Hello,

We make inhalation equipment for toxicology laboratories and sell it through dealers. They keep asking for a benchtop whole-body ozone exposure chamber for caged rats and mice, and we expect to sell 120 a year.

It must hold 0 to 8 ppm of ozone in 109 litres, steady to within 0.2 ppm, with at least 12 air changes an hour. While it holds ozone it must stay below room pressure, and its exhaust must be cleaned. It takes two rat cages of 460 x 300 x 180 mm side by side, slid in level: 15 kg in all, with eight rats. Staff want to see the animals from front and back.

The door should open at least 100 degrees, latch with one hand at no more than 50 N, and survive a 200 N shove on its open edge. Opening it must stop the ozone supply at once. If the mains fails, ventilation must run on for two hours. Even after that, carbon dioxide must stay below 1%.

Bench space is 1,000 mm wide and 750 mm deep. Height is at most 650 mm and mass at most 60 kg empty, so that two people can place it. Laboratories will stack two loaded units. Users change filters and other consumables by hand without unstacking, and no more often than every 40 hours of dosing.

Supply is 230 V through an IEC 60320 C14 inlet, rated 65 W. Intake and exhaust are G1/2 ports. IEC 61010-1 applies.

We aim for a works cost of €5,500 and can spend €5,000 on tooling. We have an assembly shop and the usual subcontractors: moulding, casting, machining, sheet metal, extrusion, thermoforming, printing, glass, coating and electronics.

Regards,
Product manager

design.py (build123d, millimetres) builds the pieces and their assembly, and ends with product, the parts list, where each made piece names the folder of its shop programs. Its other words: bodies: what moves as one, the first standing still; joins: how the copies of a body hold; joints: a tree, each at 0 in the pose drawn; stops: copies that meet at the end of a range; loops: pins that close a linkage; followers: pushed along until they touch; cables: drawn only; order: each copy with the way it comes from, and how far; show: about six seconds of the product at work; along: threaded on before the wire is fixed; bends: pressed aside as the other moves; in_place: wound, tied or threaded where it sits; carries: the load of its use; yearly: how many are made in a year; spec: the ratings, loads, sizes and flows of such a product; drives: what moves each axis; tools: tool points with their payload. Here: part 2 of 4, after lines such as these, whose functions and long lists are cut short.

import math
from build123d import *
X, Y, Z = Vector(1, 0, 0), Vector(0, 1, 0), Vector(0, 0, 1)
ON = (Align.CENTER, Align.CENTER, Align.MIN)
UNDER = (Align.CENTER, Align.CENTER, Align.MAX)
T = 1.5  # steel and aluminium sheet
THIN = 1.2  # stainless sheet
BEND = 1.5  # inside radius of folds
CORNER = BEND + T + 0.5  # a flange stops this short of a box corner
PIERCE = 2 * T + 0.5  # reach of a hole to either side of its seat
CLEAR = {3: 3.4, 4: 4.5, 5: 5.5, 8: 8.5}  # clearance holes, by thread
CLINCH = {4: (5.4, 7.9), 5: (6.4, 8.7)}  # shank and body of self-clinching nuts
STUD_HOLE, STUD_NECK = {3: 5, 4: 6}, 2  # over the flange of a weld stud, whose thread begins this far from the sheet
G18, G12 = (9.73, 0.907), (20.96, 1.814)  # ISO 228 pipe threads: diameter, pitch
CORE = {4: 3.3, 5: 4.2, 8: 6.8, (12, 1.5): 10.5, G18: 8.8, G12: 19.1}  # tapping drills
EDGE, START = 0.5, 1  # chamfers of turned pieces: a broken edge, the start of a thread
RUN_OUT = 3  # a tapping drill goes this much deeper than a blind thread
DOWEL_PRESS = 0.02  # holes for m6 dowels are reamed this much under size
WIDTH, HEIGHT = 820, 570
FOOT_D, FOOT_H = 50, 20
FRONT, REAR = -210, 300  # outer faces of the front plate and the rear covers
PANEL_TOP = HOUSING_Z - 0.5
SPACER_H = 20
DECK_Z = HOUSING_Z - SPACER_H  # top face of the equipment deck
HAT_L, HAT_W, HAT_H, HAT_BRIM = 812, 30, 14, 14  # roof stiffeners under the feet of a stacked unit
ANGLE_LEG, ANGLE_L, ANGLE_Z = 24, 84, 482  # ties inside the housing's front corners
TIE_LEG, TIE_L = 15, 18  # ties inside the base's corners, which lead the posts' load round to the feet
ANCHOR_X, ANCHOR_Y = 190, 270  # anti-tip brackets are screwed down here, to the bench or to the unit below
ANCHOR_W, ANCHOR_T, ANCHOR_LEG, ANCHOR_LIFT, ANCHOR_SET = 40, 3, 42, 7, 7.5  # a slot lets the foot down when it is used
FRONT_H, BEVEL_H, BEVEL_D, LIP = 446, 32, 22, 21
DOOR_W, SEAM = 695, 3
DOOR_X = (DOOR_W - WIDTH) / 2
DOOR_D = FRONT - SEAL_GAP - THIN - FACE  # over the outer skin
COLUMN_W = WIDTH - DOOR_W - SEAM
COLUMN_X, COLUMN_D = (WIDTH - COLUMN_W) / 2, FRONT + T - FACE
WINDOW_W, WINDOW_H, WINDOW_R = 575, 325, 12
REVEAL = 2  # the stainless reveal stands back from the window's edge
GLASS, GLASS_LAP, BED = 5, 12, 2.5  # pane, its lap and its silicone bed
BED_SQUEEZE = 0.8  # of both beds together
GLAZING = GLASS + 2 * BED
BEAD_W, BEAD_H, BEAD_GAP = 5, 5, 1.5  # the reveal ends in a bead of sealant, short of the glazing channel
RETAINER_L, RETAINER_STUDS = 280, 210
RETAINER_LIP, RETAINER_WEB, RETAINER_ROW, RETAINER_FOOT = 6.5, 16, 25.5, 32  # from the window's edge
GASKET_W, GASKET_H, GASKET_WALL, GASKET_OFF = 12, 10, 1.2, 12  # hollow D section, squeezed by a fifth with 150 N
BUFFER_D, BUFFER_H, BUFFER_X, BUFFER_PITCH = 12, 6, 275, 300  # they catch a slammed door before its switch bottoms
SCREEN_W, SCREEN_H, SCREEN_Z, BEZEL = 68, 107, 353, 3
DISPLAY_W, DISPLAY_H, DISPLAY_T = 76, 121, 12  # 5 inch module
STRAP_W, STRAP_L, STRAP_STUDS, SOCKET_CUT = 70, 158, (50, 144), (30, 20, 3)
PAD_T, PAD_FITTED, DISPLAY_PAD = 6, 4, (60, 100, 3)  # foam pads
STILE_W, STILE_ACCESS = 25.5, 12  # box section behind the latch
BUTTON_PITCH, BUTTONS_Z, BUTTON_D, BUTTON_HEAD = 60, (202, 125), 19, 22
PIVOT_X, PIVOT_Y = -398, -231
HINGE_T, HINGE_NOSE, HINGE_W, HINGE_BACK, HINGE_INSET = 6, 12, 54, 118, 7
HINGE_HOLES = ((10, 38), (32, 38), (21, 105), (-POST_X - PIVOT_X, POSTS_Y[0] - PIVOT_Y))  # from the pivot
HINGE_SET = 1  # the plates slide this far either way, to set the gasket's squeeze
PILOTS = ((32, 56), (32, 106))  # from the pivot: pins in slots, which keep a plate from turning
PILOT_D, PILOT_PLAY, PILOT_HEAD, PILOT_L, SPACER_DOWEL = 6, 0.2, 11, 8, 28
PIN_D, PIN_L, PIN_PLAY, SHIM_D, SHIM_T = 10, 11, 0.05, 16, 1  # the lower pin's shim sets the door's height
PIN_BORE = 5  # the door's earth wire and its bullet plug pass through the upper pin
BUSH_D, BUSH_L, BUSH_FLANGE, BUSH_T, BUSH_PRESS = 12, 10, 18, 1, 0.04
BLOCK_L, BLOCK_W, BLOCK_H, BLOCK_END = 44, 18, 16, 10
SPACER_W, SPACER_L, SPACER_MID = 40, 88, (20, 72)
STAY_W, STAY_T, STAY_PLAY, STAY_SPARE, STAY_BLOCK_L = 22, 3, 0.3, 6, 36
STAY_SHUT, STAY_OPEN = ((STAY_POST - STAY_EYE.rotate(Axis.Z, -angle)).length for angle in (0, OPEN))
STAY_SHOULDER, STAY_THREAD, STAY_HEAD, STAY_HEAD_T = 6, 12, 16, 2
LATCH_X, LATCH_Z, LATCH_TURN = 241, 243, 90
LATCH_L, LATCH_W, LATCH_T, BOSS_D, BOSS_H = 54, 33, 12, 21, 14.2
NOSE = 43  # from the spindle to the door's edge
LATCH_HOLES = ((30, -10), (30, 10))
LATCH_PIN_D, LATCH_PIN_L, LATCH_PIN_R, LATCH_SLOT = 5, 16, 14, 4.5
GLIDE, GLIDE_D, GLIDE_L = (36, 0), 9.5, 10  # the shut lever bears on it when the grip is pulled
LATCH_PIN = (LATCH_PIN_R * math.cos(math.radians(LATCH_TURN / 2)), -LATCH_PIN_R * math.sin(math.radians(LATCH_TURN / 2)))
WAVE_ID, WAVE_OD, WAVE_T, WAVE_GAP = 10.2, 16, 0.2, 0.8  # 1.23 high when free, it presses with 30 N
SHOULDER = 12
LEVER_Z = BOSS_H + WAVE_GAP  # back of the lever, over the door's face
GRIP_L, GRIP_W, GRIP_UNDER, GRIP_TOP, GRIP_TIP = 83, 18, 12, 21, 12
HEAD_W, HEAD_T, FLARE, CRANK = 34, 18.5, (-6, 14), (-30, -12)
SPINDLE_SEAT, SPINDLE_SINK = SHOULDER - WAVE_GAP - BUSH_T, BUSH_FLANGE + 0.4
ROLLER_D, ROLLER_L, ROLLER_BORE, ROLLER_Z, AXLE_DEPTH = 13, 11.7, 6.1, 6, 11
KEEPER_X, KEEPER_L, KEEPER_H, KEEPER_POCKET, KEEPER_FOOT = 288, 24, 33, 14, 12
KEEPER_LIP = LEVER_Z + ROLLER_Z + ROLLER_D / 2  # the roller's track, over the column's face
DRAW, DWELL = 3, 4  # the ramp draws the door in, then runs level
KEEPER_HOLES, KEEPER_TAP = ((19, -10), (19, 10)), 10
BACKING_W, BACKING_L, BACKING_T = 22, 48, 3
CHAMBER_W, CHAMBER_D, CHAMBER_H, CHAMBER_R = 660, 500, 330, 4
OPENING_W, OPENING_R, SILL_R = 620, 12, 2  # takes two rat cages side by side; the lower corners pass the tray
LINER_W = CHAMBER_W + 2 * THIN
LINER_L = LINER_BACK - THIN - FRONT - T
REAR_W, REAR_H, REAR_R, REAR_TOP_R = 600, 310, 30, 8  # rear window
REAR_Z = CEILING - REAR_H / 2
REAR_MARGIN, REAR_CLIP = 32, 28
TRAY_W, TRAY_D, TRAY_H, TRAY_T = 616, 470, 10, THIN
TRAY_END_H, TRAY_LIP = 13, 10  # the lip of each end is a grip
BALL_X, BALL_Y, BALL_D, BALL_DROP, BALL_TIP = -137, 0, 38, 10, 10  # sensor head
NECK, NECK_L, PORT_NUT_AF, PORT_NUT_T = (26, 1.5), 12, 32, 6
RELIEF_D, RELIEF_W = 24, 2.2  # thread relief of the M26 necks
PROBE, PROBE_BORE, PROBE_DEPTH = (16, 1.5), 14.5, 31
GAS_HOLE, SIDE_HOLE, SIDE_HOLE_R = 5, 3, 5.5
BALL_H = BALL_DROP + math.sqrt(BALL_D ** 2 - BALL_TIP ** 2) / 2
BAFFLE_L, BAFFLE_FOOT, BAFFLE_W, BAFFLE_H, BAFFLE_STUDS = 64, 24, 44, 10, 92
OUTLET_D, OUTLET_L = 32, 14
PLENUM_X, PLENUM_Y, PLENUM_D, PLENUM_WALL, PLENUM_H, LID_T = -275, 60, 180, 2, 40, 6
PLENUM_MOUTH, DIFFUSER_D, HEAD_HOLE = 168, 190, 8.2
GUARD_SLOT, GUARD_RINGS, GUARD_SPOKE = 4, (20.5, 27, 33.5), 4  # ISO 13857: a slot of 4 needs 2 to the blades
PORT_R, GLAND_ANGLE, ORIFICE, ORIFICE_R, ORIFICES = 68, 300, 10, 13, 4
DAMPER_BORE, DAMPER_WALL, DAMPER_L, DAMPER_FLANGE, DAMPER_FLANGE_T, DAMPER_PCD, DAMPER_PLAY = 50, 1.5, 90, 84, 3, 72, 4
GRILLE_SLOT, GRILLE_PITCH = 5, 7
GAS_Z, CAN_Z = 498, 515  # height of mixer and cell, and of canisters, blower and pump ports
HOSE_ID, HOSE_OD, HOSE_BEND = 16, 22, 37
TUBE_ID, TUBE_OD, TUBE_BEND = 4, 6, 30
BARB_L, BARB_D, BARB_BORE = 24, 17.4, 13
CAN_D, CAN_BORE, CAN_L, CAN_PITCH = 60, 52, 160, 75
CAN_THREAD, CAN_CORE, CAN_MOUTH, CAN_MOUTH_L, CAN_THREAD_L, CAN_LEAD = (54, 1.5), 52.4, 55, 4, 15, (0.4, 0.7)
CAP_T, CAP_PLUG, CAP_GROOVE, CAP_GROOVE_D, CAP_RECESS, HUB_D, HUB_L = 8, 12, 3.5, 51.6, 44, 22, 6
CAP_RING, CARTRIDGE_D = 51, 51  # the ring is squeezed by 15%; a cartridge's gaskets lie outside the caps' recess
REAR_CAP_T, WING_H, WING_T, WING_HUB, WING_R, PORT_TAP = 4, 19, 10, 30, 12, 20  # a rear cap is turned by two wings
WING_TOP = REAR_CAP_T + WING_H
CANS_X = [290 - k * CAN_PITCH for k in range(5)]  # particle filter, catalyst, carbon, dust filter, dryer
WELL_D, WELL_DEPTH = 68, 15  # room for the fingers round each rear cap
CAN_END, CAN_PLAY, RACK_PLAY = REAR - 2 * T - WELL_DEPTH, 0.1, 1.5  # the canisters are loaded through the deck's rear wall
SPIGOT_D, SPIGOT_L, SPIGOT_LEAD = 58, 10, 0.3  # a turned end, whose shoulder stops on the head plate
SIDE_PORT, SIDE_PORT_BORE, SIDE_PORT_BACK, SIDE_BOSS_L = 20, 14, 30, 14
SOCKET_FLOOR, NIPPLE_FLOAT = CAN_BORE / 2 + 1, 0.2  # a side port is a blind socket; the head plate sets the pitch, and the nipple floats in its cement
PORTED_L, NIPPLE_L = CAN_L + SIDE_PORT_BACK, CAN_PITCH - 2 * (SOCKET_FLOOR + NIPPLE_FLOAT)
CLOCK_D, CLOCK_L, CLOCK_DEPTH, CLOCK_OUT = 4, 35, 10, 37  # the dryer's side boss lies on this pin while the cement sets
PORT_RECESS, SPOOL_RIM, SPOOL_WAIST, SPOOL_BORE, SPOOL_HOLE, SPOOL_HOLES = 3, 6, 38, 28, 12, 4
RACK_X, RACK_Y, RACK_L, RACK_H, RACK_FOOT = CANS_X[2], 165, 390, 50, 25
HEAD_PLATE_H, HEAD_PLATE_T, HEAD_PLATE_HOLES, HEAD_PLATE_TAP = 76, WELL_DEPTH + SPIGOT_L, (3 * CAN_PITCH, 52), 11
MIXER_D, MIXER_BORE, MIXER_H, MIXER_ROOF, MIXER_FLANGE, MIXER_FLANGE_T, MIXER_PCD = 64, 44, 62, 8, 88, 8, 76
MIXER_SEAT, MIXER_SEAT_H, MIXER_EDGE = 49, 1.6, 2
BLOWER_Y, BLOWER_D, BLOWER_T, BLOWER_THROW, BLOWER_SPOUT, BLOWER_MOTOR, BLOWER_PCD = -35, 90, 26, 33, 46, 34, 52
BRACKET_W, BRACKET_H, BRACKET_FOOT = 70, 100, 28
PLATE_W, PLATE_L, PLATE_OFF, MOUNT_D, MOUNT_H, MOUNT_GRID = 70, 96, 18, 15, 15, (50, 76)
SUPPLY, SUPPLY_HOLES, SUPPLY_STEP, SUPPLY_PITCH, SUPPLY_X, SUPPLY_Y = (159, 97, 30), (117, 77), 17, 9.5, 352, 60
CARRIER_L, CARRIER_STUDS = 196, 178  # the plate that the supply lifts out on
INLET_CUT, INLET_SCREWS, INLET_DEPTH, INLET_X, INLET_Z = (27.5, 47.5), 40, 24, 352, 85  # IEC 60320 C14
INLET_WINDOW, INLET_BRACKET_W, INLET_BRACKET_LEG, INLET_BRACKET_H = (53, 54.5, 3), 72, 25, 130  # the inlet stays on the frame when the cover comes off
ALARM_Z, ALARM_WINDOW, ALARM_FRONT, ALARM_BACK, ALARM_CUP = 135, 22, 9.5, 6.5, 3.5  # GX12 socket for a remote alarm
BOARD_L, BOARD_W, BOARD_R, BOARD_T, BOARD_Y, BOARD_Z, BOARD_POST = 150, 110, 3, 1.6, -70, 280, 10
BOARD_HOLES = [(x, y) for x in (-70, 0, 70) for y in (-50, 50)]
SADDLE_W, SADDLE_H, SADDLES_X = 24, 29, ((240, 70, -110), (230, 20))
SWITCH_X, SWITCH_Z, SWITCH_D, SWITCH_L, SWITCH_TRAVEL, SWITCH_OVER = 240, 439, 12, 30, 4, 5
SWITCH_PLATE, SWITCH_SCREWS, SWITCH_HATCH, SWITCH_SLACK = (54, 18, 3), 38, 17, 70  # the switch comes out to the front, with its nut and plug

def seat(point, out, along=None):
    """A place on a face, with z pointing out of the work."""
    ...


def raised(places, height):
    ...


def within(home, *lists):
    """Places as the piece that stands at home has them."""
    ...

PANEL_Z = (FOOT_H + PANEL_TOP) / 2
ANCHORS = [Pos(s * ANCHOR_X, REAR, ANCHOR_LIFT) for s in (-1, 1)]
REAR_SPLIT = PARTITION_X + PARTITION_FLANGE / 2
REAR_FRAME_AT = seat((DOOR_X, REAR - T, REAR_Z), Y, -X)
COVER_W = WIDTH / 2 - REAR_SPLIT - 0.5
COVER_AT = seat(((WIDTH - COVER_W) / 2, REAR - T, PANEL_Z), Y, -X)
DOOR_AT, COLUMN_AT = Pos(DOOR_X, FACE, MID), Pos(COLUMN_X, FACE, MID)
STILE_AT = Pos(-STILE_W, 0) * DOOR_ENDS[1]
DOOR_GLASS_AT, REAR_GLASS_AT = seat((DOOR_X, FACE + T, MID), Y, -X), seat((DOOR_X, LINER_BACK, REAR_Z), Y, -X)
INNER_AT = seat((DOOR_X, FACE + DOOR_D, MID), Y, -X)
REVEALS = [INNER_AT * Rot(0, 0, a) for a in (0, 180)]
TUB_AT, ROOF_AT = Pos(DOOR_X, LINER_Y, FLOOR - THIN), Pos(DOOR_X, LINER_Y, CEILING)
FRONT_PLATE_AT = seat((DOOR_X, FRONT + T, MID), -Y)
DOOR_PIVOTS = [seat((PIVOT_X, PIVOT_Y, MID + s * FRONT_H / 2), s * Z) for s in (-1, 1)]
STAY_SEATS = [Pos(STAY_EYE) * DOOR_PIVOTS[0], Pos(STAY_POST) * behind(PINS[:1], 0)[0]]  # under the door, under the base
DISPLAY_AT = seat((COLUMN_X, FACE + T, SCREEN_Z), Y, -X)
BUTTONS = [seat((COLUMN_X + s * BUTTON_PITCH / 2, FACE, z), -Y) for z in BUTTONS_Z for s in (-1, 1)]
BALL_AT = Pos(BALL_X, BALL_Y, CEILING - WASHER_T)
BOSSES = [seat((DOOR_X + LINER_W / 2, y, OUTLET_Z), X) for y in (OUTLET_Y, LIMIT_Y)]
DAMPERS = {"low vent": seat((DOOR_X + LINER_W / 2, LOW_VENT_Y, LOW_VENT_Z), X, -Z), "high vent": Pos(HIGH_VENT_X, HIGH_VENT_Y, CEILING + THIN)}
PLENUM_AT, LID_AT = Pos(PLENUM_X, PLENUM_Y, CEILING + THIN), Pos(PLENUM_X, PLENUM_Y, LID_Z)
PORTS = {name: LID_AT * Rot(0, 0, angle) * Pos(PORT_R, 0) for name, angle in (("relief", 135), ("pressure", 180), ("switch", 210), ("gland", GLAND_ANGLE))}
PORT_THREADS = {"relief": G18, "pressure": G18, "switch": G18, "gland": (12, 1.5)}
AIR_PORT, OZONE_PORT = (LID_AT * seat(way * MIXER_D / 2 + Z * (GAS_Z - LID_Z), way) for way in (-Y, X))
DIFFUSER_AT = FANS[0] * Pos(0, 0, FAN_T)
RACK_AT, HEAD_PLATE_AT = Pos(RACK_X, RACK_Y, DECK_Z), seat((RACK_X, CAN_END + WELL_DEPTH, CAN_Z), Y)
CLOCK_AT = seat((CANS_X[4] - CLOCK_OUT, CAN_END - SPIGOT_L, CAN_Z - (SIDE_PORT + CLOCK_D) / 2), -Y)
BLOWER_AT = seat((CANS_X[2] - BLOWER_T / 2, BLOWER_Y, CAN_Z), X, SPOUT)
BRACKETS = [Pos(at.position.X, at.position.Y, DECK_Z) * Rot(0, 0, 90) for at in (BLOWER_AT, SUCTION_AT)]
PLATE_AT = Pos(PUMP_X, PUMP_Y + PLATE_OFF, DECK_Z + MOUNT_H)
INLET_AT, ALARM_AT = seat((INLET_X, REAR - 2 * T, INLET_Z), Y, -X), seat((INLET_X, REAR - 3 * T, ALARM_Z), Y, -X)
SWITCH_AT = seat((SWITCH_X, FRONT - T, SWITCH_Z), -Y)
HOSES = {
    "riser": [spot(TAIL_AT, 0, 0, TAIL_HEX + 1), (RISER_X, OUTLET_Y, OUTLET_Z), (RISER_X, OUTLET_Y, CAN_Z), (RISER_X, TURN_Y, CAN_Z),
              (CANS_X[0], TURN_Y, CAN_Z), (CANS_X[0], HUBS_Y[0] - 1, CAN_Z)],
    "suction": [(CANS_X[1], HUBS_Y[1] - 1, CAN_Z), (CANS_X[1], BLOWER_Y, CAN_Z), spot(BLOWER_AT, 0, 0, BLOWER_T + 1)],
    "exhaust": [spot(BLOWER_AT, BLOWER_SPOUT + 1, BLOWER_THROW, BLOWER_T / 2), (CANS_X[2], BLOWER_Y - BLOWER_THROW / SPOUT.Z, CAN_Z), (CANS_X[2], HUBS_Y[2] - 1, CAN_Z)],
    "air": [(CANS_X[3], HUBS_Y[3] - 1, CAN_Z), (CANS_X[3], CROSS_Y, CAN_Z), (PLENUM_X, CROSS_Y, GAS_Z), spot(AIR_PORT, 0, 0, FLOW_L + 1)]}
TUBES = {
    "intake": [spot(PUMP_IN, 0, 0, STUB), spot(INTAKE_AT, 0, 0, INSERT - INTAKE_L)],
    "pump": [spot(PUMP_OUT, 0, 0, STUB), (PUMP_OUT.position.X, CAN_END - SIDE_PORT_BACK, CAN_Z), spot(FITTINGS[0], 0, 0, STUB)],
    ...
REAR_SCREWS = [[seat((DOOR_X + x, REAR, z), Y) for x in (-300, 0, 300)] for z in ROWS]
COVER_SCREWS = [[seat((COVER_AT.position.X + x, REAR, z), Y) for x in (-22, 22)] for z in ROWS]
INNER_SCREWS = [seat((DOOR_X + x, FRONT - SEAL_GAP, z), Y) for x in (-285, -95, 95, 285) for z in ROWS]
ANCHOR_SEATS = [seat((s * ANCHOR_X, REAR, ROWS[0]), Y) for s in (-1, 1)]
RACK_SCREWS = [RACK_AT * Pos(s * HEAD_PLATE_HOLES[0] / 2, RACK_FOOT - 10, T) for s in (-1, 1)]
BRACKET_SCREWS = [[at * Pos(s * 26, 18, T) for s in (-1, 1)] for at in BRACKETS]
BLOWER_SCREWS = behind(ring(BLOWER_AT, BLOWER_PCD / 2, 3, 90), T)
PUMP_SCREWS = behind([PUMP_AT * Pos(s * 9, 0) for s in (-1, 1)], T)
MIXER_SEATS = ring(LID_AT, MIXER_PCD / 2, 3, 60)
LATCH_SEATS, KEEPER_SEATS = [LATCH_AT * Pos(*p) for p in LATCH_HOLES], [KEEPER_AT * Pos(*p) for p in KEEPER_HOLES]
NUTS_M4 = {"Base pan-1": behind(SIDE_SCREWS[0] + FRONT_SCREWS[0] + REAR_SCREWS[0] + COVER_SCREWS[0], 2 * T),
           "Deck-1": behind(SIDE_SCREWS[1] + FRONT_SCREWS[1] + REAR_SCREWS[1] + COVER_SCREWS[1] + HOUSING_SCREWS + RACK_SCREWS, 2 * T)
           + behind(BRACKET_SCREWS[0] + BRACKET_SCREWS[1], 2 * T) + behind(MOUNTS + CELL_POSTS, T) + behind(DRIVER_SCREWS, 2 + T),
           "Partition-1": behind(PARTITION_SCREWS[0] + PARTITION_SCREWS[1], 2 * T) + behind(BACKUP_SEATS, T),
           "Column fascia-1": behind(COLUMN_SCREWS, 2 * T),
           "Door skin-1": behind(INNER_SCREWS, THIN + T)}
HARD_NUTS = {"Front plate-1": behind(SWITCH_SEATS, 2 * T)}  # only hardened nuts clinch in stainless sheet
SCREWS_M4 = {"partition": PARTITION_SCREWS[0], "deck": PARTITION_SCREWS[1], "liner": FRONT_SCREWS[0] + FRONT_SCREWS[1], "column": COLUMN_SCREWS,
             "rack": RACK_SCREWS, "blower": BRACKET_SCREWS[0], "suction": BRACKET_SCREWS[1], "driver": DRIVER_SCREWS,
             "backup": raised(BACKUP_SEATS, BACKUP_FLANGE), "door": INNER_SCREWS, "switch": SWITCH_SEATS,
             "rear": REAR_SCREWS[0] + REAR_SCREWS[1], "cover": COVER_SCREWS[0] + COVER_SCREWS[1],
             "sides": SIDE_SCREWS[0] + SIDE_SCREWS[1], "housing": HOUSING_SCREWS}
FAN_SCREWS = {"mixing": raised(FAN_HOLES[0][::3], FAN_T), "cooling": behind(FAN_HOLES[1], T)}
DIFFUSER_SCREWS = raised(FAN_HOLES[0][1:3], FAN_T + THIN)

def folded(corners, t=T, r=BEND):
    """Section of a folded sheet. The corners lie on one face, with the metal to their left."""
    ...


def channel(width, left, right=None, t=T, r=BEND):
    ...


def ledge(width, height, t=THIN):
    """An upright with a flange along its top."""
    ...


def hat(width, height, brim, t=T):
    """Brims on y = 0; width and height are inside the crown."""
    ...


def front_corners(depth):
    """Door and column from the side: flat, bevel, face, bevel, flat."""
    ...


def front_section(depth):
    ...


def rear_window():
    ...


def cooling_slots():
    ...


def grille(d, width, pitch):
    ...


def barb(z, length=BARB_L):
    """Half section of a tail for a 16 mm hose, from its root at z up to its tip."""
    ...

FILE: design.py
def make_roof_stiffener():
    with BuildPart() as stiffener:
        with BuildSketch(Plane.YZ):
            add(hat(HAT_W, HAT_H - T, HAT_BRIM), rotation=180)
        extrude(amount=HAT_L / 2, both=True)
    return stiffener.part


def folded_angle(leg, length):
    with BuildPart() as angle:
        with BuildSketch():
            add(folded([(0, leg), (0, 0), (leg, 0)]))
        extrude(amount=length)
    return angle.part


def make_corner_angle():
    return folded_angle(ANGLE_LEG, ANGLE_L)


def make_corner_tie():
    return folded_angle(TIE_LEG, TIE_L)


def make_anchor_bracket():
    """Its foot is screwed down first; the cabinet is set against it and screwed on from behind."""
    with BuildPart() as bracket:
        with BuildSketch(Plane.YZ):
            add(folded([(-ANCHOR_LEG, 0), (ANCHOR_T, 0), (ANCHOR_T, ANCHOR_LEG)], ANCHOR_T, ANCHOR_T))
        extrude(amount=ANCHOR_W / 2, both=True)
        with BuildSketch(*within(ANCHORS[0], ANCHOR_SEATS[:1])):
            SlotCenterToCenter(2 * ANCHOR_SET, CLEAR[5], rotation=90)
        extrude(amount=ANCHOR_T, mode=Mode.SUBTRACT)
        with Locations((0, ANCHOR_Y - REAR, ANCHOR_T)):
            Hole(CLEAR[5] / 2, ANCHOR_T)
    return bracket.part


def make_rear_frame():
    width = WIDTH / 2 + REAR_SPLIT - 0.5
    with BuildPart() as frame:
        with BuildSketch():
            with Locations((DOOR_X + (WIDTH - width) / 2, PANEL_Z - REAR_Z)):
                RectangleRounded(width, PANEL_TOP - FOOT_H, 2)
            add(rear_window(), mode=Mode.SUBTRACT)
        extrude(amount=T)
        for places, d in ((REAR_SCREWS[0] + REAR_SCREWS[1], CLEAR[4]), (ANCHOR_SEATS, CLEAR[5])):
            with Locations(*within(REAR_FRAME_AT, places)):
                Hole(d / 2, PIERCE)
    return frame.part


def make_service_cover():
    with BuildPart() as cover:
        with BuildSketch():
            RectangleRounded(COVER_W, PANEL_TOP - FOOT_H, 2)
            with Locations((COVER_AT.position.X - INLET_X, INLET_Z - PANEL_Z)):
                RectangleRounded(*INLET_WINDOW, mode=Mode.SUBTRACT)
            with Locations((0, 90)):
                add(cooling_slots(), mode=Mode.SUBTRACT)
        extrude(amount=T)
        for places, d in ((COVER_SCREWS[0] + COVER_SCREWS[1], CLEAR[4]), (raised([ALARM_AT], 2 * T), ALARM_WINDOW)):
            with Locations(*within(COVER_AT, places)):
                Hole(d / 2, PIERCE)
    return cover.part


# Control column
def make_column_fascia():
    with BuildPart() as fascia:
        with BuildSketch(Plane.YZ):
            add(front_section(COLUMN_D))
        extrude(amount=COLUMN_W / 2, both=True)
        with BuildSketch(*within(COLUMN_AT, [DISPLAY_AT])):
            RectangleRounded(SCREEN_W, SCREEN_H, 1)
        extrude(amount=-T, mode=Mode.SUBTRACT)
        for places, d in ((BUTTONS, BUTTON_D + 0.4), (KEEPER_SEATS, CLEAR[5]), (NUTS_M4["Column fascia-1"], CLINCH[4][0])):
            with Locations(*within(COLUMN_AT, places)):
                Hole(d / 2, PIERCE)
    return fascia.part


def front_hollow(depth):
    """The room inside the bevelled skin."""
    with BuildSketch() as outline:
        Polygon(*front_corners(depth), align=None)
        fillet(outline.vertices(), BEND + T)
        offset(amount=-T)
    return outline.sketch


def end_plate(depth):
    """Closes an end of the bevelled skin; between the skin's lips it runs right to the back."""
    with BuildPart() as plate:
        with BuildSketch(Plane.YZ):
            add(front_hollow(depth))
            with Locations((depth, 0)):
                Rectangle(BEVEL_D, FRONT_H - 2 * LIP - 1, align=(Align.MAX, Align.CENTER))
        extrude(amount=T)
    return plate.part


def make_column_end():
    return end_plate(COLUMN_D)


def make_display_strap():
    with BuildPart() as strap:
        with BuildSketch(Plane.YZ):
            add(hat(DISPLAY_H + 2, DISPLAY_T + PAD_FITTED, (STRAP_L - DISPLAY_H - 2) / 2))
        extrude(amount=STRAP_W / 2, both=True)
        with BuildSketch(Plane.XY.offset(DISPLAY_T + PAD_FITTED)):  # for the display's socket
            RectangleRounded(*SOCKET_CUT)
        extrude(amount=T, mode=Mode.SUBTRACT)
        with GridLocations(*STRAP_STUDS, 2, 2):
            Hole(STUD_HOLE[3] / 2, PIERCE)
    return strap.part


def make_display_pad():
    with BuildPart() as pad:
        with BuildSketch():
            RectangleRounded(*DISPLAY_PAD)
            RectangleRounded(*SOCKET_CUT, mode=Mode.SUBTRACT)
        extrude(amount=-PAD_T)
    return pad.part


# Door and hinges
def make_door_skin():
    with BuildPart() as skin:
        with BuildSketch(Plane.YZ):
            add(front_section(DOOR_D))
        extrude(amount=DOOR_W / 2, both=True)
        with BuildSketch(Plane.XZ):
            RectangleRounded(WINDOW_W, WINDOW_H, WINDOW_R)
        extrude(amount=-T, mode=Mode.SUBTRACT)
        for places, d in ((DOOR_PIVOTS, BUSH_D + 0.4), (STAY_SEATS[:1], CLEAR[8]), (LATCH_SEATS, CLEAR[5]), (NUTS_M4["Door skin-1"], CLINCH[4][0])):
            with Locations(*within(DOOR_AT, places)):
                Hole(d / 2, PIERCE)
    return skin.part


def make_door_end():
    return end_plate(DOOR_D)


def make_latch_stile():
    """With the skin and the end plate it closes a box behind the latch."""
    with BuildPart() as stile:
        with BuildSketch(Plane.YZ):
            add(front_hollow(DOOR_D))
            with Locations((DOOR_D, 0)):
                Rectangle(2 * CORNER, FRONT_H, mode=Mode.SUBTRACT)
        extrude(amount=T)
        with BuildSketch():
            add(folded([(STILE_W, DOOR_D), (0, DOOR_D), (0, BEVEL_D)]))
        extrude(amount=FRONT_H / 2 - LIP - 2, both=True)
        with Locations(*within(STILE_AT, raised(LATCH_SEATS, -DOOR_D))):  # the latch's screws go in through these
            Hole(STILE_ACCESS / 2, PIERCE)
    return stile.part


def make_inner_skin():
    with BuildPart() as skin:
        with BuildSketch():
            RectangleRounded(DOOR_W, FRONT_H - 4, 2)
            RectangleRounded(WINDOW_W + 2 * REVEAL, WINDOW_H + 2 * REVEAL, WINDOW_R + REVEAL, mode=Mode.SUBTRACT)
        extrude(amount=THIN)
        with Locations(*within(INNER_AT, INNER_SCREWS)):
            Hole(CLEAR[4] / 2, PIERCE)
    return skin.part


def make_reveal():
    """Half of the collar that seals the inner skin to the pane."""
    x, y = WINDOW_W / 2 + REVEAL + THIN, WINDOW_H / 2 + REVEAL + THIN
    with BuildPart() as reveal:
        with BuildSketch():
            add(folded([(-x, 0), (-x, -y), (x, -y), (x, 0)], THIN, WINDOW_R + REVEAL))
        extrude(amount=T + GLAZING + BEAD_GAP - DOOR_D)
    return reveal.part


def make_retainer():
    web, under = RETAINER_WEB - THIN - RETAINER_ROW, GLAZING - BED_SQUEEZE
    with BuildPart() as retainer:
        with BuildSketch(Plane.YZ):
            add(folded([(RETAINER_LIP - RETAINER_ROW, under), (web, under), (web, 0), (RETAINER_FOOT - RETAINER_ROW, 0)], THIN, THIN))
        extrude(amount=RETAINER_L / 2, both=True)
        with GridLocations(RETAINER_STUDS, 0, 2, 1):
            Hole(STUD_HOLE[4] / 2, PIERCE)
    return retainer.part


def make_hinge_plate():
    left, step = -WIDTH / 2 - PIVOT_X, FRONT - PIVOT_Y
    with BuildPart() as plate:
        with BuildSketch() as outline:
            Polygon((left, -HINGE_NOSE), (HINGE_NOSE, -HINGE_NOSE), (left + HINGE_W, step + 8),
                    (left + HINGE_W, HINGE_BACK), (left + HINGE_INSET, HINGE_BACK), (left + HINGE_INSET, step), (left, step - 8), align=None)
            fillet(outline.vertices().group_by(Axis.Y)[0], HINGE_NOSE - 2)
            fillet([v for v in outline.vertices() if v.Y > 1], 4)
            with Locations(*HINGE_HOLES):
                SlotCenterToCenter(2 * HINGE_SET, CLEAR[5] + 0.5, rotation=90, mode=Mode.SUBTRACT)
            with Locations(*PILOTS):
                SlotCenterToCenter(2 * HINGE_SET, PILOT_D + PILOT_PLAY, rotation=90, mode=Mode.SUBTRACT)
        extrude(amount=HINGE_T)
        Hole(PIN_D / 2)
    return plate.part


def pin_outline():
    """Half section from the journal's tip to the bevel that is welded into the far side of the plate."""
    journal = (PIN_D - PIN_PLAY) / 2
    return [(journal - 0.6, PIN_L), (journal, PIN_L - 1), (journal, START - HINGE_T), (journal - START, -HINGE_T)]


def make_pivot_pin():
    with BuildPart() as pin:
        with BuildSketch(Plane.XZ):
            Polygon((0, PIN_L), *pin_outline(), (0, -HINGE_T), align=None)
        revolve(axis=Axis.Z)
        Hole(PIN_BORE / 2)
    return pin.part


def make_hinge_block():
    with BuildPart() as block:
        with Locations((BLOCK_L / 2 - BLOCK_END, 0)):
            Box(BLOCK_L, BLOCK_W, BLOCK_H, align=ON)
        Hole(BUSH_D / 2)
    return block.part


def make_stay():
    """Its eye turns under the door, and the far end of its slot stops the open door."""
    near, far = STAY_SHUT - STAY_SPARE, STAY_OPEN - STAY_PLAY / 2
    with BuildPart() as stay:
        with BuildSketch():
            with Locations(((far + STAY_SPARE) / 2, 0)):
                SlotCenterToCenter(far + STAY_SPARE, STAY_W)
            with Locations(((near + far) / 2, 0)):
                SlotCenterToCenter(far - near, PIN_D + STAY_PLAY, mode=Mode.SUBTRACT)
        extrude(amount=STAY_T)
        Hole((PIN_D + STAY_PLAY) / 2)
    return stay.part


def make_stay_block():
    with BuildPart() as block:
        Box(STAY_BLOCK_L, BLOCK_W, BLOCK_H, align=ON)
        Hole(8 / 2)  # M8
    return block.part


def make_hinge_spacer():
    with BuildPart() as spacer:
        with Locations(SPACER_MID):
            Box(SPACER_W, SPACER_L, SPACER_H, align=ON)
        with Locations(*HINGE_HOLES):
            Hole(CLEAR[5] / 2)
        with Locations(*PILOTS):
            Hole((PILOT_D - DOWEL_PRESS) / 2)
    return spacer.part


# Latch
def latch_base_outline():
    with BuildSketch() as outline:
        with Locations((NOSE - LATCH_L / 2, 0)):
            RectangleRounded(LATCH_L, LATCH_W, 2)
    return outline.sketch


def make_latch_base():
    with BuildPart() as base:
        with BuildSketch():
            add(latch_base_outline())
        extrude(amount=LATCH_T)
        Cylinder(BOSS_D / 2, BOSS_H, align=ON)
        Hole(8 / 2)  # M8
        with Locations(*LATCH_HOLES, GLIDE):
            Hole(5 / 2)  # M5
        with Locations(LATCH_PIN):
            Hole((LATCH_PIN_D - DOWEL_PRESS) / 2)
    return base.part


def lever_outline():
    """The lever from the front: a slim grip that flares into the head."""
    half = [(-GRIP_L, GRIP_W / 2), (FLARE[0], GRIP_W / 2), (FLARE[1], HEAD_W / 2), (NOSE, HEAD_W / 2)]
    with BuildSketch() as outline:
        Polygon(*[(x, -y) for x, y in half], *half[::-1], align=None)
        for x, radius in ((-GRIP_L, 3), (FLARE[0], 12), (FLARE[1], 20), (NOSE, 2)):
            fillet(outline.vertices().filter_by_position(Axis.X, x - 0.01, x + 0.01), radius)
    return outline.sketch


def lever_plan():
    """The lever from above: the grip is cranked away from the door to clear the fingers."""
    with BuildSketch() as plan:
        Polygon((NOSE, 0), (NOSE, HEAD_T), (CRANK[1], HEAD_T), (CRANK[0], GRIP_TOP), (GRIP_TIP - GRIP_L, GRIP_TOP), (-GRIP_L, GRIP_TOP - 4),
                (-GRIP_L, GRIP_UNDER), (CRANK[0], GRIP_UNDER), (CRANK[1], 0), align=None)
        fillet(plan.vertices().filter_by_position(Axis.X, 1 - GRIP_L, 0), 8)
    return plan.sketch


def lever_slot():
    """The base's pin runs in it, and ends the quarter turn both ways."""
    with BuildSketch() as slot:
        with BuildLine(mode=Mode.PRIVATE) as track:
            CenterArc((0, 0), LATCH_PIN_R, 0.4 - LATCH_TURN / 2, LATCH_TURN - 0.8)
        SlotArc(track.edge(), LATCH_PIN_D + 0.3)
    return slot.sketch


def make_latch_lever():
    with BuildPart() as lever:
        with BuildSketch():
            add(lever_outline())
        extrude(amount=GRIP_TOP)
        with BuildSketch(Plane.XZ):
            add(lever_plan())
        extrude(amount=HEAD_W, both=True, mode=Mode.INTERSECT)
        with Locations((0, 0, HEAD_T)):
            CounterBoreHole(BUSH_D / 2, SPINDLE_SINK / 2, HEAD_T - SPINDLE_SEAT)
        with BuildSketch():
            add(lever_slot())
        extrude(amount=LATCH_SLOT, mode=Mode.SUBTRACT)
        with Locations(seat((NOSE, 0, ROLLER_Z), X)):
            CounterBoreHole(CORE[5] / 2, 5 / 2, AXLE_DEPTH, AXLE_DEPTH + RUN_OUT)  # M5
    return lever.part


def make_latch_roller():
    with BuildPart() as roller:
        Cylinder(ROLLER_D / 2, ROLLER_L, align=ON)
        chamfer(roller.edges().filter_by(GeomType.CIRCLE), EDGE)
        Hole(ROLLER_BORE / 2)
    return roller.part


def keeper_pocket():
    """Open below; the roller runs up the ramp onto the level track."""
    mouth, top = -LATCH_W / 2, ROLLER_D / 2 + 1
    with BuildSketch() as pocket:
        Polygon((mouth, KEEPER_FOOT), (top, KEEPER_FOOT), (top, KEEPER_LIP), (-DWELL, KEEPER_LIP), (mouth, KEEPER_LIP + DRAW), align=None)
        fillet(pocket.vertices().group_by(Axis.X)[-1], 3.5)
    return pocket.sketch


def keeper_outline():
    with BuildSketch() as outline:
        with Locations((KEEPER_L / 2, 0)):
            RectangleRounded(KEEPER_L, LATCH_W, 1.5)
    return outline.sketch


def make_keeper():
    with BuildPart() as keeper:
        with BuildSketch():
            add(keeper_outline())
        extrude(amount=KEEPER_H)
        with BuildSketch(Plane.YZ):
            add(keeper_pocket())
        extrude(amount=KEEPER_POCKET, mode=Mode.SUBTRACT)
        with Locations(*[seat((*p, 0), -Z) for p in KEEPER_HOLES]):
            CounterBoreHole(CORE[5] / 2, 5 / 2, KEEPER_TAP, KEEPER_TAP + RUN_OUT)  # M5
    return keeper.part


def make_latch_backing():
    with BuildPart() as backing:
        with BuildSketch():
            RectangleRounded(BACKING_W, BACKING_L, 3)
        extrude(amount=BACKING_T)
        with Locations(*[(0, y) for _, y in LATCH_HOLES]):
            Hole(CLEAR[5] / 2)
    return backing.part


# Chamber liner
def make_liner_tub():
    with BuildPart() as tub:
        with BuildSketch(Plane.XZ):
            add(channel(LINER_W, CHAMBER_H + THIN, t=THIN, r=CHAMBER_R))
        extrude(amount=LINER_L / 2, both=True)
        with Locations(*within(TUB_AT, BOSSES)):
            Hole(HOSE_OD / 2, PIERCE)
        with BuildSketch(*within(TUB_AT, [DAMPERS["low vent"]])):
            add(grille(DAMPER_BORE, GRILLE_SLOT, GRILLE_PITCH))
        extrude(amount=-THIN, mode=Mode.SUBTRACT)
    return tub.part


def make_liner_roof():
    with BuildPart() as roof:
        Box(LINER_W, LINER_L, THIN, align=ON)
        for at, d in ((PLENUM_AT, PLENUM_MOUTH), (BALL_AT, NECK[0] + 0.4)):
            with Locations(*within(ROOF_AT, [at])):
                Hole(d / 2, PIERCE)
        with BuildSketch(*within(ROOF_AT, [DAMPERS["high vent"]])):
            add(grille(DAMPER_BORE, GRILLE_SLOT, GRILLE_PITCH))
        extrude(amount=-THIN, mode=Mode.SUBTRACT)
    return roof.part


def chamber_opening():
    with BuildSketch() as opening:
        Rectangle(OPENING_W, CHAMBER_H)
        fillet(opening.vertices().group_by(Axis.Y)[0], SILL_R)
        fillet(opening.vertices().group_by(Axis.Y)[-1], OPENING_R)
    return opening.sketch

def make_front_plate():
    with BuildPart() as plate:
        with BuildSketch():
            with Locations((SEAM / 2 - 0.25, 0)):
                RectangleRounded(DOOR_W + SEAM - 0.5, PANEL_TOP - FOOT_H, 1)
            add(chamber_opening(), mode=Mode.SUBTRACT)
        extrude(amount=T)
        for places, d in ((SCREWS_M4["liner"], CLEAR[4]), ([SWITCH_AT], SWITCH_HATCH), (HARD_NUTS["Front plate-1"], CLINCH[4][0])):
            with Locations(*within(FRONT_PLATE_AT, places)):
                Hole(d / 2, PIERCE)
    return plate.part


def make_switch_plate():
    with BuildPart() as plate:
        with BuildSketch():
            RectangleRounded(*SWITCH_PLATE)
        extrude(amount=-T)
        Hole((SWITCH_D + 0.2) / 2)
        with GridLocations(SWITCH_SCREWS, 0, 2, 1):
            Hole(CLEAR[4] / 2)
    return plate.part


def make_rear_wall():
    with BuildPart() as wall:
        with BuildSketch() as outline:
            Rectangle(LINER_W, REAR_H + 2 * REAR_MARGIN)
            chamfer(outline.vertices().group_by(Axis.Y)[-1], REAR_CLIP)  # passes under the posts' tabs
            fillet(outline.vertices().group_by(Axis.Y)[0], 3)
            add(rear_window(), mode=Mode.SUBTRACT)
        extrude(amount=-THIN)
    return wall.part


def make_plenum():
    with BuildPart() as plenum:
        Cylinder(PLENUM_D / 2, PLENUM_H, align=ON)
        Hole(PLENUM_D / 2 - PLENUM_WALL)
    return plenum.part


def make_plenum_lid():
    with BuildPart() as lid:
        Cylinder(PLENUM_D / 2, LID_T, align=UNDER)
        with PolarLocations(ORIFICE_R, ORIFICES, 45):
            Hole(ORIFICE / 2)
        for name, at in PORTS.items():
            with Locations(*within(LID_AT, [at])):
                Hole(PORT_THREADS[name][0] / 2)
    return lid.part


def make_diffuser():
    """Hangs just under the ceiling. The mixing fan draws chamber air up through its slots, and the mix leaves all round its rim."""
    with BuildPart() as diffuser:
        with BuildSketch():
            Circle(DIFFUSER_D / 2)
            for radius in GUARD_RINGS:
                start = math.degrees(math.asin((GUARD_SPOKE + GUARD_SLOT) / 2 / radius))
                with BuildLine(mode=Mode.PRIVATE) as track:
                    CenterArc((0, 0), radius, start, 90 - 2 * start)
                with PolarLocations(0, 4):
                    SlotArc(track.edge(), GUARD_SLOT, mode=Mode.SUBTRACT)
        extrude(amount=THIN)
        for places, d in ((DIFFUSER_SCREWS, CLEAR[4]), (FAN_SCREWS["mixing"], HEAD_HOLE)):  # the heads of the fan's own screws locate it
            with Locations(*within(DIFFUSER_AT, places)):
                Hole(d / 2, PIERCE)
    return diffuser.part


def make_outlet_boss():
    with BuildPart() as boss:
        Cylinder(OUTLET_D / 2, OUTLET_L, align=ON)
        chamfer(boss.edges().group_by(Axis.Z)[-1], EDGE)
        Hole(G12[0] / 2)  # G1/2
    return boss.part


def make_baffle():
    with BuildPart() as baffle:
        with BuildSketch(Plane.XZ):
            add(hat(BAFFLE_L, BAFFLE_H, BAFFLE_FOOT, THIN))
        extrude(amount=BAFFLE_W / 2, both=True)
        with Locations((0, 0, BAFFLE_H)):
            with GridLocations(8, 8, 6, 4):
                Hole(2, PIERCE)
        with GridLocations(BAFFLE_STUDS, 0, 2, 1):
            Hole(STUD_HOLE[4] / 2, PIERCE)
    return baffle.part


def make_tray():
    """A channel, closed by two welded ends."""
    with BuildPart() as tray:
        with BuildSketch(Plane.XZ):
            add(channel(TRAY_W, TRAY_H, t=TRAY_T, r=TRAY_T))
        extrude(amount=TRAY_D / 2, both=True)
    return tray.part


def make_tray_end():
    with BuildPart() as end:
        with BuildSketch(Plane.YZ):
            add(ledge(TRAY_LIP, TRAY_END_H))
        extrude(amount=TRAY_W / 2, both=True)
        fillet(end.edges().filter_by(Axis.Y).group_by(Axis.Z)[0], 2 * TRAY_T)
    return end.part


def make_tray_guide():
    """Fills the floor between the tray and a side wall, in line with the opening's jamb."""
    with BuildPart() as guide:
        with BuildSketch(Plane.XZ):
            add(ledge((CHAMBER_W - OPENING_W) / 2, TRAY_H))
        extrude(amount=LINER_L / 2, both=True)
    return guide.part


def make_sensor_head():
    """A ball under the ceiling; chamber air reaches the probe through five holes."""
    with BuildPart() as head:
        with Locations((0, 0, -BALL_DROP)):
            Sphere(BALL_D / 2)
        split(bisect_by=Plane.XY, keep=Keep.BOTTOM)
        split(bisect_by=Plane.XY.offset(-BALL_H))
        Cylinder(RELIEF_D / 2, RELIEF_W, align=ON)
        with Locations((0, 0, RELIEF_W)):
            Cylinder(NECK[0] / 2, NECK_L - RELIEF_W, align=ON)
        chamfer(head.edges().group_by(Axis.Z)[-1], START)
        with Locations((0, 0, NECK_L)):
            CounterBoreHole(PROBE_BORE / 2, PROBE[0] / 2, NECK_L, PROBE_DEPTH)
        Hole(GAS_HOLE / 2)
        with PolarLocations(SIDE_HOLE_R, 4):
            Hole(SIDE_HOLE / 2)
    return head.part


# Gas train
def make_mixing_vessel():
    with BuildPart() as vessel:
        Cylinder(MIXER_FLANGE / 2, MIXER_FLANGE_T, align=ON)
        Cylinder(MIXER_D / 2, MIXER_H, align=ON)
        chamfer(vessel.edges().group_by(Axis.Z)[-1], MIXER_EDGE)
        with Locations(Rot(180, 0, 0)):
            CounterBoreHole(MIXER_BORE / 2, MIXER_SEAT / 2, MIXER_SEAT_H, MIXER_H - MIXER_ROOF)
        for places, d, reach in (([AIR_PORT], G12[0], MIXER_D / 4), ([OZONE_PORT], G18[0], MIXER_D / 4),
                                 (raised(MIXER_SEATS, MIXER_FLANGE_T), STUD_HOLE[4], MIXER_FLANGE_T)):
            with Locations(*within(LID_AT, places)):
                Hole(d / 2, reach)
    return vessel.part


def spigot_outline(length):
    """Half section of a canister's rear end, from its face to its shoulder."""
    end = length / 2
    return [(SPIGOT_D / 2 - SPIGOT_LEAD, end), (SPIGOT_D / 2, end - 2 * SPIGOT_LEAD), (SPIGOT_D / 2, end - SPIGOT_L), (CAN_D / 2, end - SPIGOT_L)]


def canister_tube(length):
    with BuildPart() as canister:
        Cylinder(CAN_D / 2, length)
        Hole(CAN_BORE / 2)
        with BuildSketch(Plane.XZ):  # lead-in, seal seat and thread at each end
            end = length / 2
            Polygon((0, end), (CAN_MOUTH / 2 + CAN_LEAD[0], end), (CAN_MOUTH / 2, end - CAN_LEAD[1]), (CAN_MOUTH / 2, end - CAN_MOUTH_L),
                    (CAN_THREAD[0] / 2, end - CAN_MOUTH_L), (CAN_THREAD[0] / 2, end - CAN_THREAD_L), (CAN_CORE / 2, end - CAN_THREAD_L),
                    (CAN_CORE / 2, end - CAN_THREAD_L - RUN_OUT), (0, end - CAN_THREAD_L - RUN_OUT), align=None)
            mirror(about=Plane.XZ)
        revolve(axis=Axis.Z, mode=Mode.SUBTRACT)
        with BuildSketch(Plane.XZ):
            Polygon(*spigot_outline(length), (CAN_D / 2, end), align=None)
        revolve(axis=Axis.Z, mode=Mode.SUBTRACT)
    return canister.part


def make_canister():
    return canister_tube(CAN_L)


def side_port():
    return seat((CAN_D / 2, 0, PORTED_L / 2 - SIDE_PORT_BACK), X)


def make_ported_canister():
    """Gas passes through its side, behind the cartridge, so that its rear cap carries no hose."""
    with BuildPart() as canister:
        add(canister_tube(PORTED_L))
        with Locations(side_port()):
            CounterBoreHole(SIDE_PORT_BORE / 2, (SIDE_PORT + CAN_PLAY) / 2, CAN_D / 2 - SOCKET_FLOOR, CAN_D / 4)
    return canister.part


def make_nipple():
    with BuildPart() as nipple:
        Cylinder(SIDE_PORT / 2, NIPPLE_L, align=ON)
        chamfer(nipple.edges().filter_by(GeomType.CIRCLE), SPIGOT_LEAD)
        Hole(SIDE_PORT_BORE / 2)
    return nipple.part


def make_side_boss():
    with BuildPart() as boss:
        Cylinder(SIDE_PORT / 2, SIDE_BOSS_L, align=ON)
        chamfer(boss.edges().filter_by(GeomType.CIRCLE), SPIGOT_LEAD)
        Hole(G18[0] / 2)  # G1/8
    return boss.part


def make_head_plate():
    """The canisters' spigots are cemented into its front, and their caps lie in wells in its back."""
    seat_r = (SPIGOT_D + CAN_PLAY) / 2
    with BuildPart() as plate:
        Box(RACK_L, HEAD_PLATE_H, HEAD_PLATE_T, align=UNDER)
        with GridLocations(CAN_PITCH, 0, len(CANS_X), 1):
            CounterBoreHole(seat_r, WELL_D / 2, WELL_DEPTH)
        chamfer(plate.faces().sort_by(Axis.Z)[0].edges().filter_by(GeomType.CIRCLE), SPIGOT_LEAD)
        with GridLocations(*HEAD_PLATE_HOLES, 2, 2):
            CounterBoreHole(CORE[4] / 2, 4 / 2, HEAD_PLATE_TAP, HEAD_PLATE_TAP + RUN_OUT)  # M4
        with Locations(*within(HEAD_PLATE_AT, [CLOCK_AT])):
            Hole((CLOCK_D - DOWEL_PRESS) / 2)
    return plate.part


def plug_outline(top=CAP_T):
    """Half section of a canister's cap, from the start of its thread round to its outer face; a front cap's rim is knurled."""
    thread = CAN_THREAD[0] / 2
    return [(thread - START, -CAP_PLUG), (thread, START - CAP_PLUG), (thread, -CAP_GROOVE), (CAP_GROOVE_D / 2, -CAP_GROOVE), (CAP_GROOVE_D / 2, 0),
            (CAN_D / 2, 0), (CAN_D / 2, top - START), (CAN_D / 2 - START, top)]


def cap_outline():
    """A front cap, from its recess round to the top of its hub."""
    return [(CAP_RECESS / 2, 0), (CAP_RECESS / 2, -CAP_PLUG), *plug_outline(), (HUB_D / 2, CAP_T), (HUB_D / 2, CAP_T + HUB_L)]


def spool_outline():
    """Half section of the spool whose rim bears on a ported canister's cartridge, from that rim to its waist."""
    tip, rim = -CAP_PLUG - SIDE_PORT_BACK, CARTRIDGE_D / 2
    return [(rim - SPIGOT_LEAD, tip), (rim, tip + SPIGOT_LEAD), (rim, tip + SPOOL_RIM), (SPOOL_WAIST / 2, tip + SPOOL_RIM), (SPOOL_WAIST / 2, -CAP_PLUG)]


def spool_holes():
    """Gas passes through these into the waist, which faces the side port however the cap stands."""
    return [Rot(0, 0, 360 * k / SPOOL_HOLES) * seat((SPOOL_WAIST / 2, 0, (SPOOL_RIM - SIDE_PORT_BACK) / 2 - CAP_PLUG), X) for k in range(SPOOL_HOLES)]


def wing_outline():
    """Hub and wings of a rear cap; they end at its turned rim."""
    with BuildSketch() as outline:
        Circle(WING_HUB / 2)
        SlotCenterToCenter(CAN_D, WING_T)
        fillet(outline.vertices().filter_by(lambda v: abs(v.X) < WING_HUB / 2 and abs(v.Y) > 1), WING_R)
    return outline.sketch


def rear_cap(*inner):
    """inner: the half section from the axis to the start of the thread."""
    with BuildPart() as cap:
        with BuildSketch(Plane.XZ):
            Polygon(*inner, *plug_outline(WING_TOP), (0, WING_TOP), align=None)
        revolve(axis=Axis.Z)
        with BuildSketch(Plane.XY.offset(REAR_CAP_T)):
            Circle(CAN_D)
            add(wing_outline(), mode=Mode.SUBTRACT)
        extrude(amount=WING_H, mode=Mode.SUBTRACT)
    return cap.part


def make_hose_cap():
    with BuildPart() as cap:
        with BuildSketch(Plane.XZ):
            Polygon((0, 0), *cap_outline(), *barb(CAP_T + HUB_L), (0, CAP_T + HUB_L + BARB_L), align=None)
        revolve(axis=Axis.Z)
        Hole(BARB_BORE / 2)
    return cap.part


def make_dryer_cap():
    with BuildPart() as cap:
        with BuildSketch(Plane.XZ):
            Polygon((0, 0), *cap_outline(), (0, CAP_T + HUB_L), align=None)
        revolve(axis=Axis.Z)
        Hole(G18[0] / 2)  # G1/8
    return cap.part


def make_blind_cap():
    tip, floor = -CAP_PLUG - SIDE_PORT_BACK, -CAP_PLUG - PORT_RECESS
    with BuildPart() as cap:
        add(rear_cap((0, floor), (SPOOL_BORE / 2, floor), (SPOOL_BORE / 2, tip + PORT_RECESS), (CAP_RECESS / 2, tip + PORT_RECESS), (CAP_RECESS / 2, tip),
                     *spool_outline()))
        with Locations(*spool_holes()):
            Hole(SPOOL_HOLE / 2, SPOOL_WAIST / 4)
    return cap.part


def make_port_cap():
    """Intake or exhaust: an ISO 1179 port G1/2, which takes the tail of a 19 mm hose."""
    with BuildPart() as cap:
        add(rear_cap((0, PORT_RECESS - CAP_PLUG), (CAP_RECESS / 2, PORT_RECESS - CAP_PLUG), (CAP_RECESS / 2, -CAP_PLUG)))
        with Locations((0, 0, WING_TOP)):
            CounterBoreHole(CORE[G12] / 2, G12[0] / 2, PORT_TAP)
    return cap.part


def make_canister_rack():
    """A cradle under the canisters' front ends."""
    with BuildPart() as rack:
        with BuildSketch(Plane.YZ):
            add(folded([(0, RACK_H), (0, 0), (RACK_FOOT, 0)]))
        extrude(amount=RACK_L / 2, both=True)
        with BuildSketch(Plane.XZ):
            with Locations(*[(x - RACK_X, CAN_Z - DECK_Z + RACK_PLAY / 2) for x in CANS_X]):
                Circle((CAN_D + RACK_PLAY) / 2)
        extrude(amount=-T, mode=Mode.SUBTRACT)
        with Locations(*within(RACK_AT, RACK_SCREWS)):
            Hole(CLEAR[4] / 2, PIERCE)
    return rack.part


def make_blower_bracket():
    """A second one carries the pressure switch."""
    with BuildPart() as bracket:
        with BuildSketch(Plane.YZ):
            add(folded([(0, BRACKET_H), (0, 0), (BRACKET_FOOT, 0)]))
        extrude(amount=BRACKET_W / 2, both=True)
        for places, d in (([BLOWER_AT], BLOWER_MOTOR + 2), (BLOWER_SCREWS, CLEAR[3]), (BRACKET_SCREWS[0], CLEAR[4])):
            with Locations(*within(BRACKETS[0], places)):
                Hole(d / 2, PIERCE)
    return bracket.part


def make_pump_plate():
    with BuildPart() as plate:
        with BuildSketch():
            RectangleRounded(PLATE_W, PLATE_L, 6)
        extrude(amount=T)
        with GridLocations(*MOUNT_GRID, 2, 2):
            Hole(CLEAR[4] / 2)
        with Locations(*within(PLATE_AT, PUMP_SCREWS)):
            Hole(CLEAR[3] / 2)
    return plate.part


def make_supply_carrier():
    with BuildPart() as carrier:
        with BuildSketch():
            RectangleRounded(CARRIER_L, SUPPLY[1], 4)
        extrude(amount=T)
        with GridLocations(*SUPPLY_HOLES, 2, 2):
            Hole(CLEAR[3] / 2)
        with GridLocations(CARRIER_STUDS, 0, 2, 1):
            Hole(STUD_HOLE[4] / 2)
    return carrier.part


def make_controller_board():
    with BuildPart() as board:
        with BuildSketch():
            RectangleRounded(BOARD_L, BOARD_W, BOARD_R)
        extrude(amount=BOARD_T)
        with Locations(*BOARD_HOLES):
            Hole(3.2 / 2)
    return board.part


# Bought: glass, seals and hoses
def pane(width, height):
    with BuildPart() as glass:
        with BuildSketch(Plane.XY.offset(BED)):
            RectangleRounded(width + 2 * GLASS_LAP, height + 2 * GLASS_LAP, WINDOW_R)
        extrude(amount=GLASS)
    return glass.part


def glazing_seal(width, height):
    """Endless U channel round a pane's edge."""
    with BuildPart() as seal:
        with BuildSketch():
            RectangleRounded(width + 2 * (GLASS_LAP + BED), height + 2 * (GLASS_LAP + BED), WINDOW_R + BED)
            RectangleRounded(width + 1, height + 1, WINDOW_R, mode=Mode.SUBTRACT)
        extrude(amount=GLAZING)
        add(pane(width, height), mode=Mode.SUBTRACT)
    return seal.part


def make_door_pane():
    return pane(WINDOW_W, WINDOW_H)


def make_rear_pane():
    return pane(REAR_W, REAR_H)


def make_door_glazing_seal():
    return glazing_seal(WINDOW_W, WINDOW_H)


def make_rear_glazing_seal():
    return glazing_seal(REAR_W, REAR_H)


def make_reveal_bead():
    with BuildPart() as bead:
        with BuildSketch(Plane.XY.offset(GLAZING)):
            RectangleRounded(WINDOW_W + 1 + 2 * BEAD_W, WINDOW_H + 1 + 2 * BEAD_W, WINDOW_R + 0.5 + BEAD_W)
            RectangleRounded(WINDOW_W + 1, WINDOW_H + 1, WINDOW_R + 0.5, mode=Mode.SUBTRACT)
        extrude(amount=BEAD_H)
        with Locations(*within(DOOR_GLASS_AT, REVEALS)):
            add(make_reveal(), mode=Mode.SUBTRACT)
    return bead.part


def make_buffer():
    with BuildPart() as buffer:
        Cone(BUFFER_D / 2 - 1, BUFFER_D / 2, BUFFER_H, align=UNDER)
    return buffer.part


def make_door_gasket():
    with BuildPart() as gasket:
        with BuildSketch(mode=Mode.PRIVATE) as line:
            RectangleRounded(OPENING_W + 2 * GASKET_OFF, CHAMBER_H + 2 * GASKET_OFF, OPENING_R + GASKET_OFF)
        with BuildSketch(Plane.XZ) as section:
            with Locations((OPENING_W / 2 + GASKET_OFF, 0)):
                Rectangle(GASKET_W, GASKET_H, align=(Align.CENTER, Align.MIN))
            fillet(section.vertices().group_by(Axis.Y)[-1], GASKET_W / 2 - 1.5)
            offset(amount=-GASKET_WALL, mode=Mode.SUBTRACT)
        sweep(path=line.sketch.wire())
    return gasket.part


def hose(corners, outside, inside, radius):
    points = [Vector(p) - Vector(corners[0]) for p in corners]
    with BuildPart() as tube:
        with BuildLine() as path:
            FilletPolyline(*points, radius=radius) if len(points) > 2 else Line(*points)
        with BuildSketch(Plane(points[0], z_dir=points[1])):
            Circle(outside / 2)
            Circle(inside / 2, mode=Mode.SUBTRACT)
        sweep(path=path.wire())
    return tube.part


def make_hose(name):
    return hose(HOSES[name], HOSE_OD, HOSE_ID, HOSE_BEND)


def make_tube(name):
    return hose(TUBES[name], TUBE_OD, TUBE_ID, TUBE_BEND)


def make_hose_clamp():
    with BuildPart() as clamp:
        Cylinder(HOSE_OD / 2 + 0.8, 8)
        with PolarLocations(HOSE_OD / 2 + 4, 2, -25, 50, endpoint=True):  # pliers squeeze these ears to open it
            Box(8, 1, 5)
        Hole(HOSE_OD / 2 - 0.2)
    return clamp.part


def make_o_ring(bore, cord):
    with BuildPart() as o_ring:
        Torus((bore + cord) / 2, cord / 2)
    return o_ring.part


def make_washer(bore, outside, thickness):
    with BuildPart() as washer:
        Cylinder(outside / 2, thickness, align=ON)
        Hole(bore / 2)
    return washer.part


def make_wave_washer():
    """Three waves, at its working height."""
    wave, turns = (WAVE_GAP - WAVE_T) / 2, [math.radians(10 * k) for k in range(36)]
    rims = [Edge.make_spline([(d / 2 * math.cos(a), d / 2 * math.sin(a), wave + wave * math.cos(3 * a)) for a in turns], periodic=True) for d in (WAVE_ID, WAVE_OD)]
    with BuildPart() as washer:
        extrude(Face.make_surface_from_curves(*rims), amount=WAVE_T, dir=Z)
    return washer.part


def make_cartridge():
    with BuildPart() as cartridge:
        Cylinder(CARTRIDGE_D / 2, CAN_L - 2 * CAP_PLUG)
        Hole(5)
        with PolarLocations(14, 6):
            Hole(5)
    return cartridge.part


def make_grommet(hole, bore):
    with BuildPart() as grommet:
        Cylinder(hole / 2 + 2.5, 2, align=ON)
        with Locations((0, 0, -T)):
            Cylinder(hole / 2 + 1.2, 2, align=UNDER)
        fillet(grommet.edges().filter_by(GeomType.CIRCLE), 0.8)
        Cylinder(hole / 2, T, align=UNDER)
        Hole(bore / 2)
    return grommet.part


def make_wire_saddle():
    """The loom is pressed in through the slit at its top."""
    with BuildPart() as saddle:
        with BuildSketch(Plane.YZ):
            RectangleRounded(SADDLE_W, SADDLE_H, 4, align=(Align.CENTER, Align.MIN))
            offset(amount=-1.6, mode=Mode.SUBTRACT)
            with Locations((0, SADDLE_H)):
                Rectangle(1, 5, mode=Mode.SUBTRACT)
        extrude(amount=3, both=True)
        Box(SADDLE_W, SADDLE_W, 2, align=ON)
    return saddle.part


# Bought: fasteners
def make_button_screw(d, length):
    """ISO 7380."""
    head, high = 1.9 * d, 0.55 * d
    with BuildPart() as screw:
        with BuildSketch(Plane.XZ):
            with BuildLine():
                Polyline((0.39 * d, high), (0, high), (0, -length), (0.38 * d, -length), (d / 2, 0.12 * d - length), (d / 2, 0), (head / 2, 0), (head / 2, 0.15 * high))
                RadiusArc((head / 2, 0.15 * high), (0.39 * d, high), -d)
            make_face()
        revolve(axis=Axis.Z)
        with BuildSketch(Plane.XY.offset(high)):
            RegularPolygon(0.31 * d, 6, major_radius=False)
        extrude(amount=-0.6 * high, mode=Mode.SUBTRACT)
    return screw.part


def make_hexagon_screw(length):
    """ISO 4017, M5."""
    with BuildPart() as screw:
        with BuildSketch():
            RegularPolygon(4, 6, major_radius=False)
        extrude(amount=3.5)
        Cylinder(2.5, length, align=UNDER)
        chamfer(screw.edges().group_by(Axis.Z)[0], 0.6)
    return screw.part


def make_glide():
    """ISO 1580, M5."""
    with BuildPart() as screw:
        Cylinder(GLIDE_D / 2, LEVER_Z - LATCH_T, align=ON)
        fillet(screw.edges().group_by(Axis.Z)[-1], 1.5)
        Cylinder(2.5, GLIDE_L, align=UNDER)
        with Locations((0, 0, LEVER_Z - LATCH_T)):
            Box(1.2, GLIDE_D, 2.4, mode=Mode.SUBTRACT)
    return screw.part


def make_countersunk_screw(d, length):
    """ISO 10642."""
    with BuildPart() as screw:
        Cone(d / 2, 1.12 * d, 0.62 * d, align=UNDER)
        Cylinder(d / 2, length, align=UNDER)
        with BuildSketch():
            RegularPolygon(d / 3, 6, major_radius=False)
        extrude(amount=-d / 2, mode=Mode.SUBTRACT)
    return screw.part


def make_shoulder_screw(d, thread, thread_length, head, head_height):
    """ISO 7379; the shoulder seats on z = 0."""
    with BuildPart() as screw:
        with Locations((0, 0, SHOULDER)):
            Cylinder(head / 2, head_height, align=ON)
        chamfer(screw.edges().group_by(Axis.Z)[-1], 0.5)
        Cylinder(d / 2 - 0.02, SHOULDER, align=ON)
        Cylinder(thread / 2, thread_length, align=UNDER)
        with BuildSketch(Plane.XY.offset(SHOULDER + head_height)):
            RegularPolygon(d / 4, 6, major_radius=False)
        extrude(amount=-0.6 * head_height, mode=Mode.SUBTRACT)
    return screw.part


def make_stay_screw():
    """Low-head shoulder screw; the shoulder seats on z = 0."""
    with BuildPart() as screw:
        with Locations((0, 0, STAY_SHOULDER)):
            Cylinder(STAY_HEAD / 2, STAY_HEAD_T, align=ON)
        chamfer(screw.edges().group_by(Axis.Z)[-1], EDGE)
        Cylinder(PIN_D / 2 - 0.02, STAY_SHOULDER, align=ON)
        Cylinder(8 / 2, STAY_THREAD, align=UNDER)
        with BuildSketch(Plane.XY.offset(STAY_SHOULDER + STAY_HEAD_T)):
            RegularPolygon(2, 6, major_radius=False)
        extrude(amount=-3.5, mode=Mode.SUBTRACT)
    return screw.part


def make_nut(d, across, height, flange=0):
    with BuildPart() as nut:
        with BuildSketch():
            RegularPolygon(across / 2, 6, major_radius=False)
        extrude(amount=height)
        if flange:
            Cylinder(flange / 2, 0.2 * height, align=ON)
        Hole(d / 2)
    return nut.part


def make_washer_nut():
    """M4, with a captive serrated washer that keeps its thread off a stud's neck."""
    with BuildPart() as nut:
        with Locations((0, 0, 0.9)):
            add(make_nut(4, 7, 3.2))
        add(make_washer(4.3, 10, 0.9))
    return nut.part


def make_lock_nut():
    """ISO 10511, M4."""
    with BuildPart() as nut:
        add(make_nut(4, 7, 3.2))
        with Locations((0, 0, 3.2)):
            Cone(3.3, 2.8, 1.8, align=ON)
        Hole(2)
    return nut.part


def make_clinch_nut(d):
    with BuildPart() as nut:
        Cylinder(CLINCH[d][1] / 2, 2, align=ON)
        Cylinder(CLINCH[d][0] / 2, 0.9, align=UNDER)
        Hole(d / 2)
    return nut.part


def make_thumb_nut():
    """DIN 466, M4."""
    with BuildPart() as nut:
        Cylinder(4, 5.2, align=ON)
        with Locations((0, 0, 5.2)):
            Cylinder(8, 4, align=ON)
        Hole(2)
    return nut.part
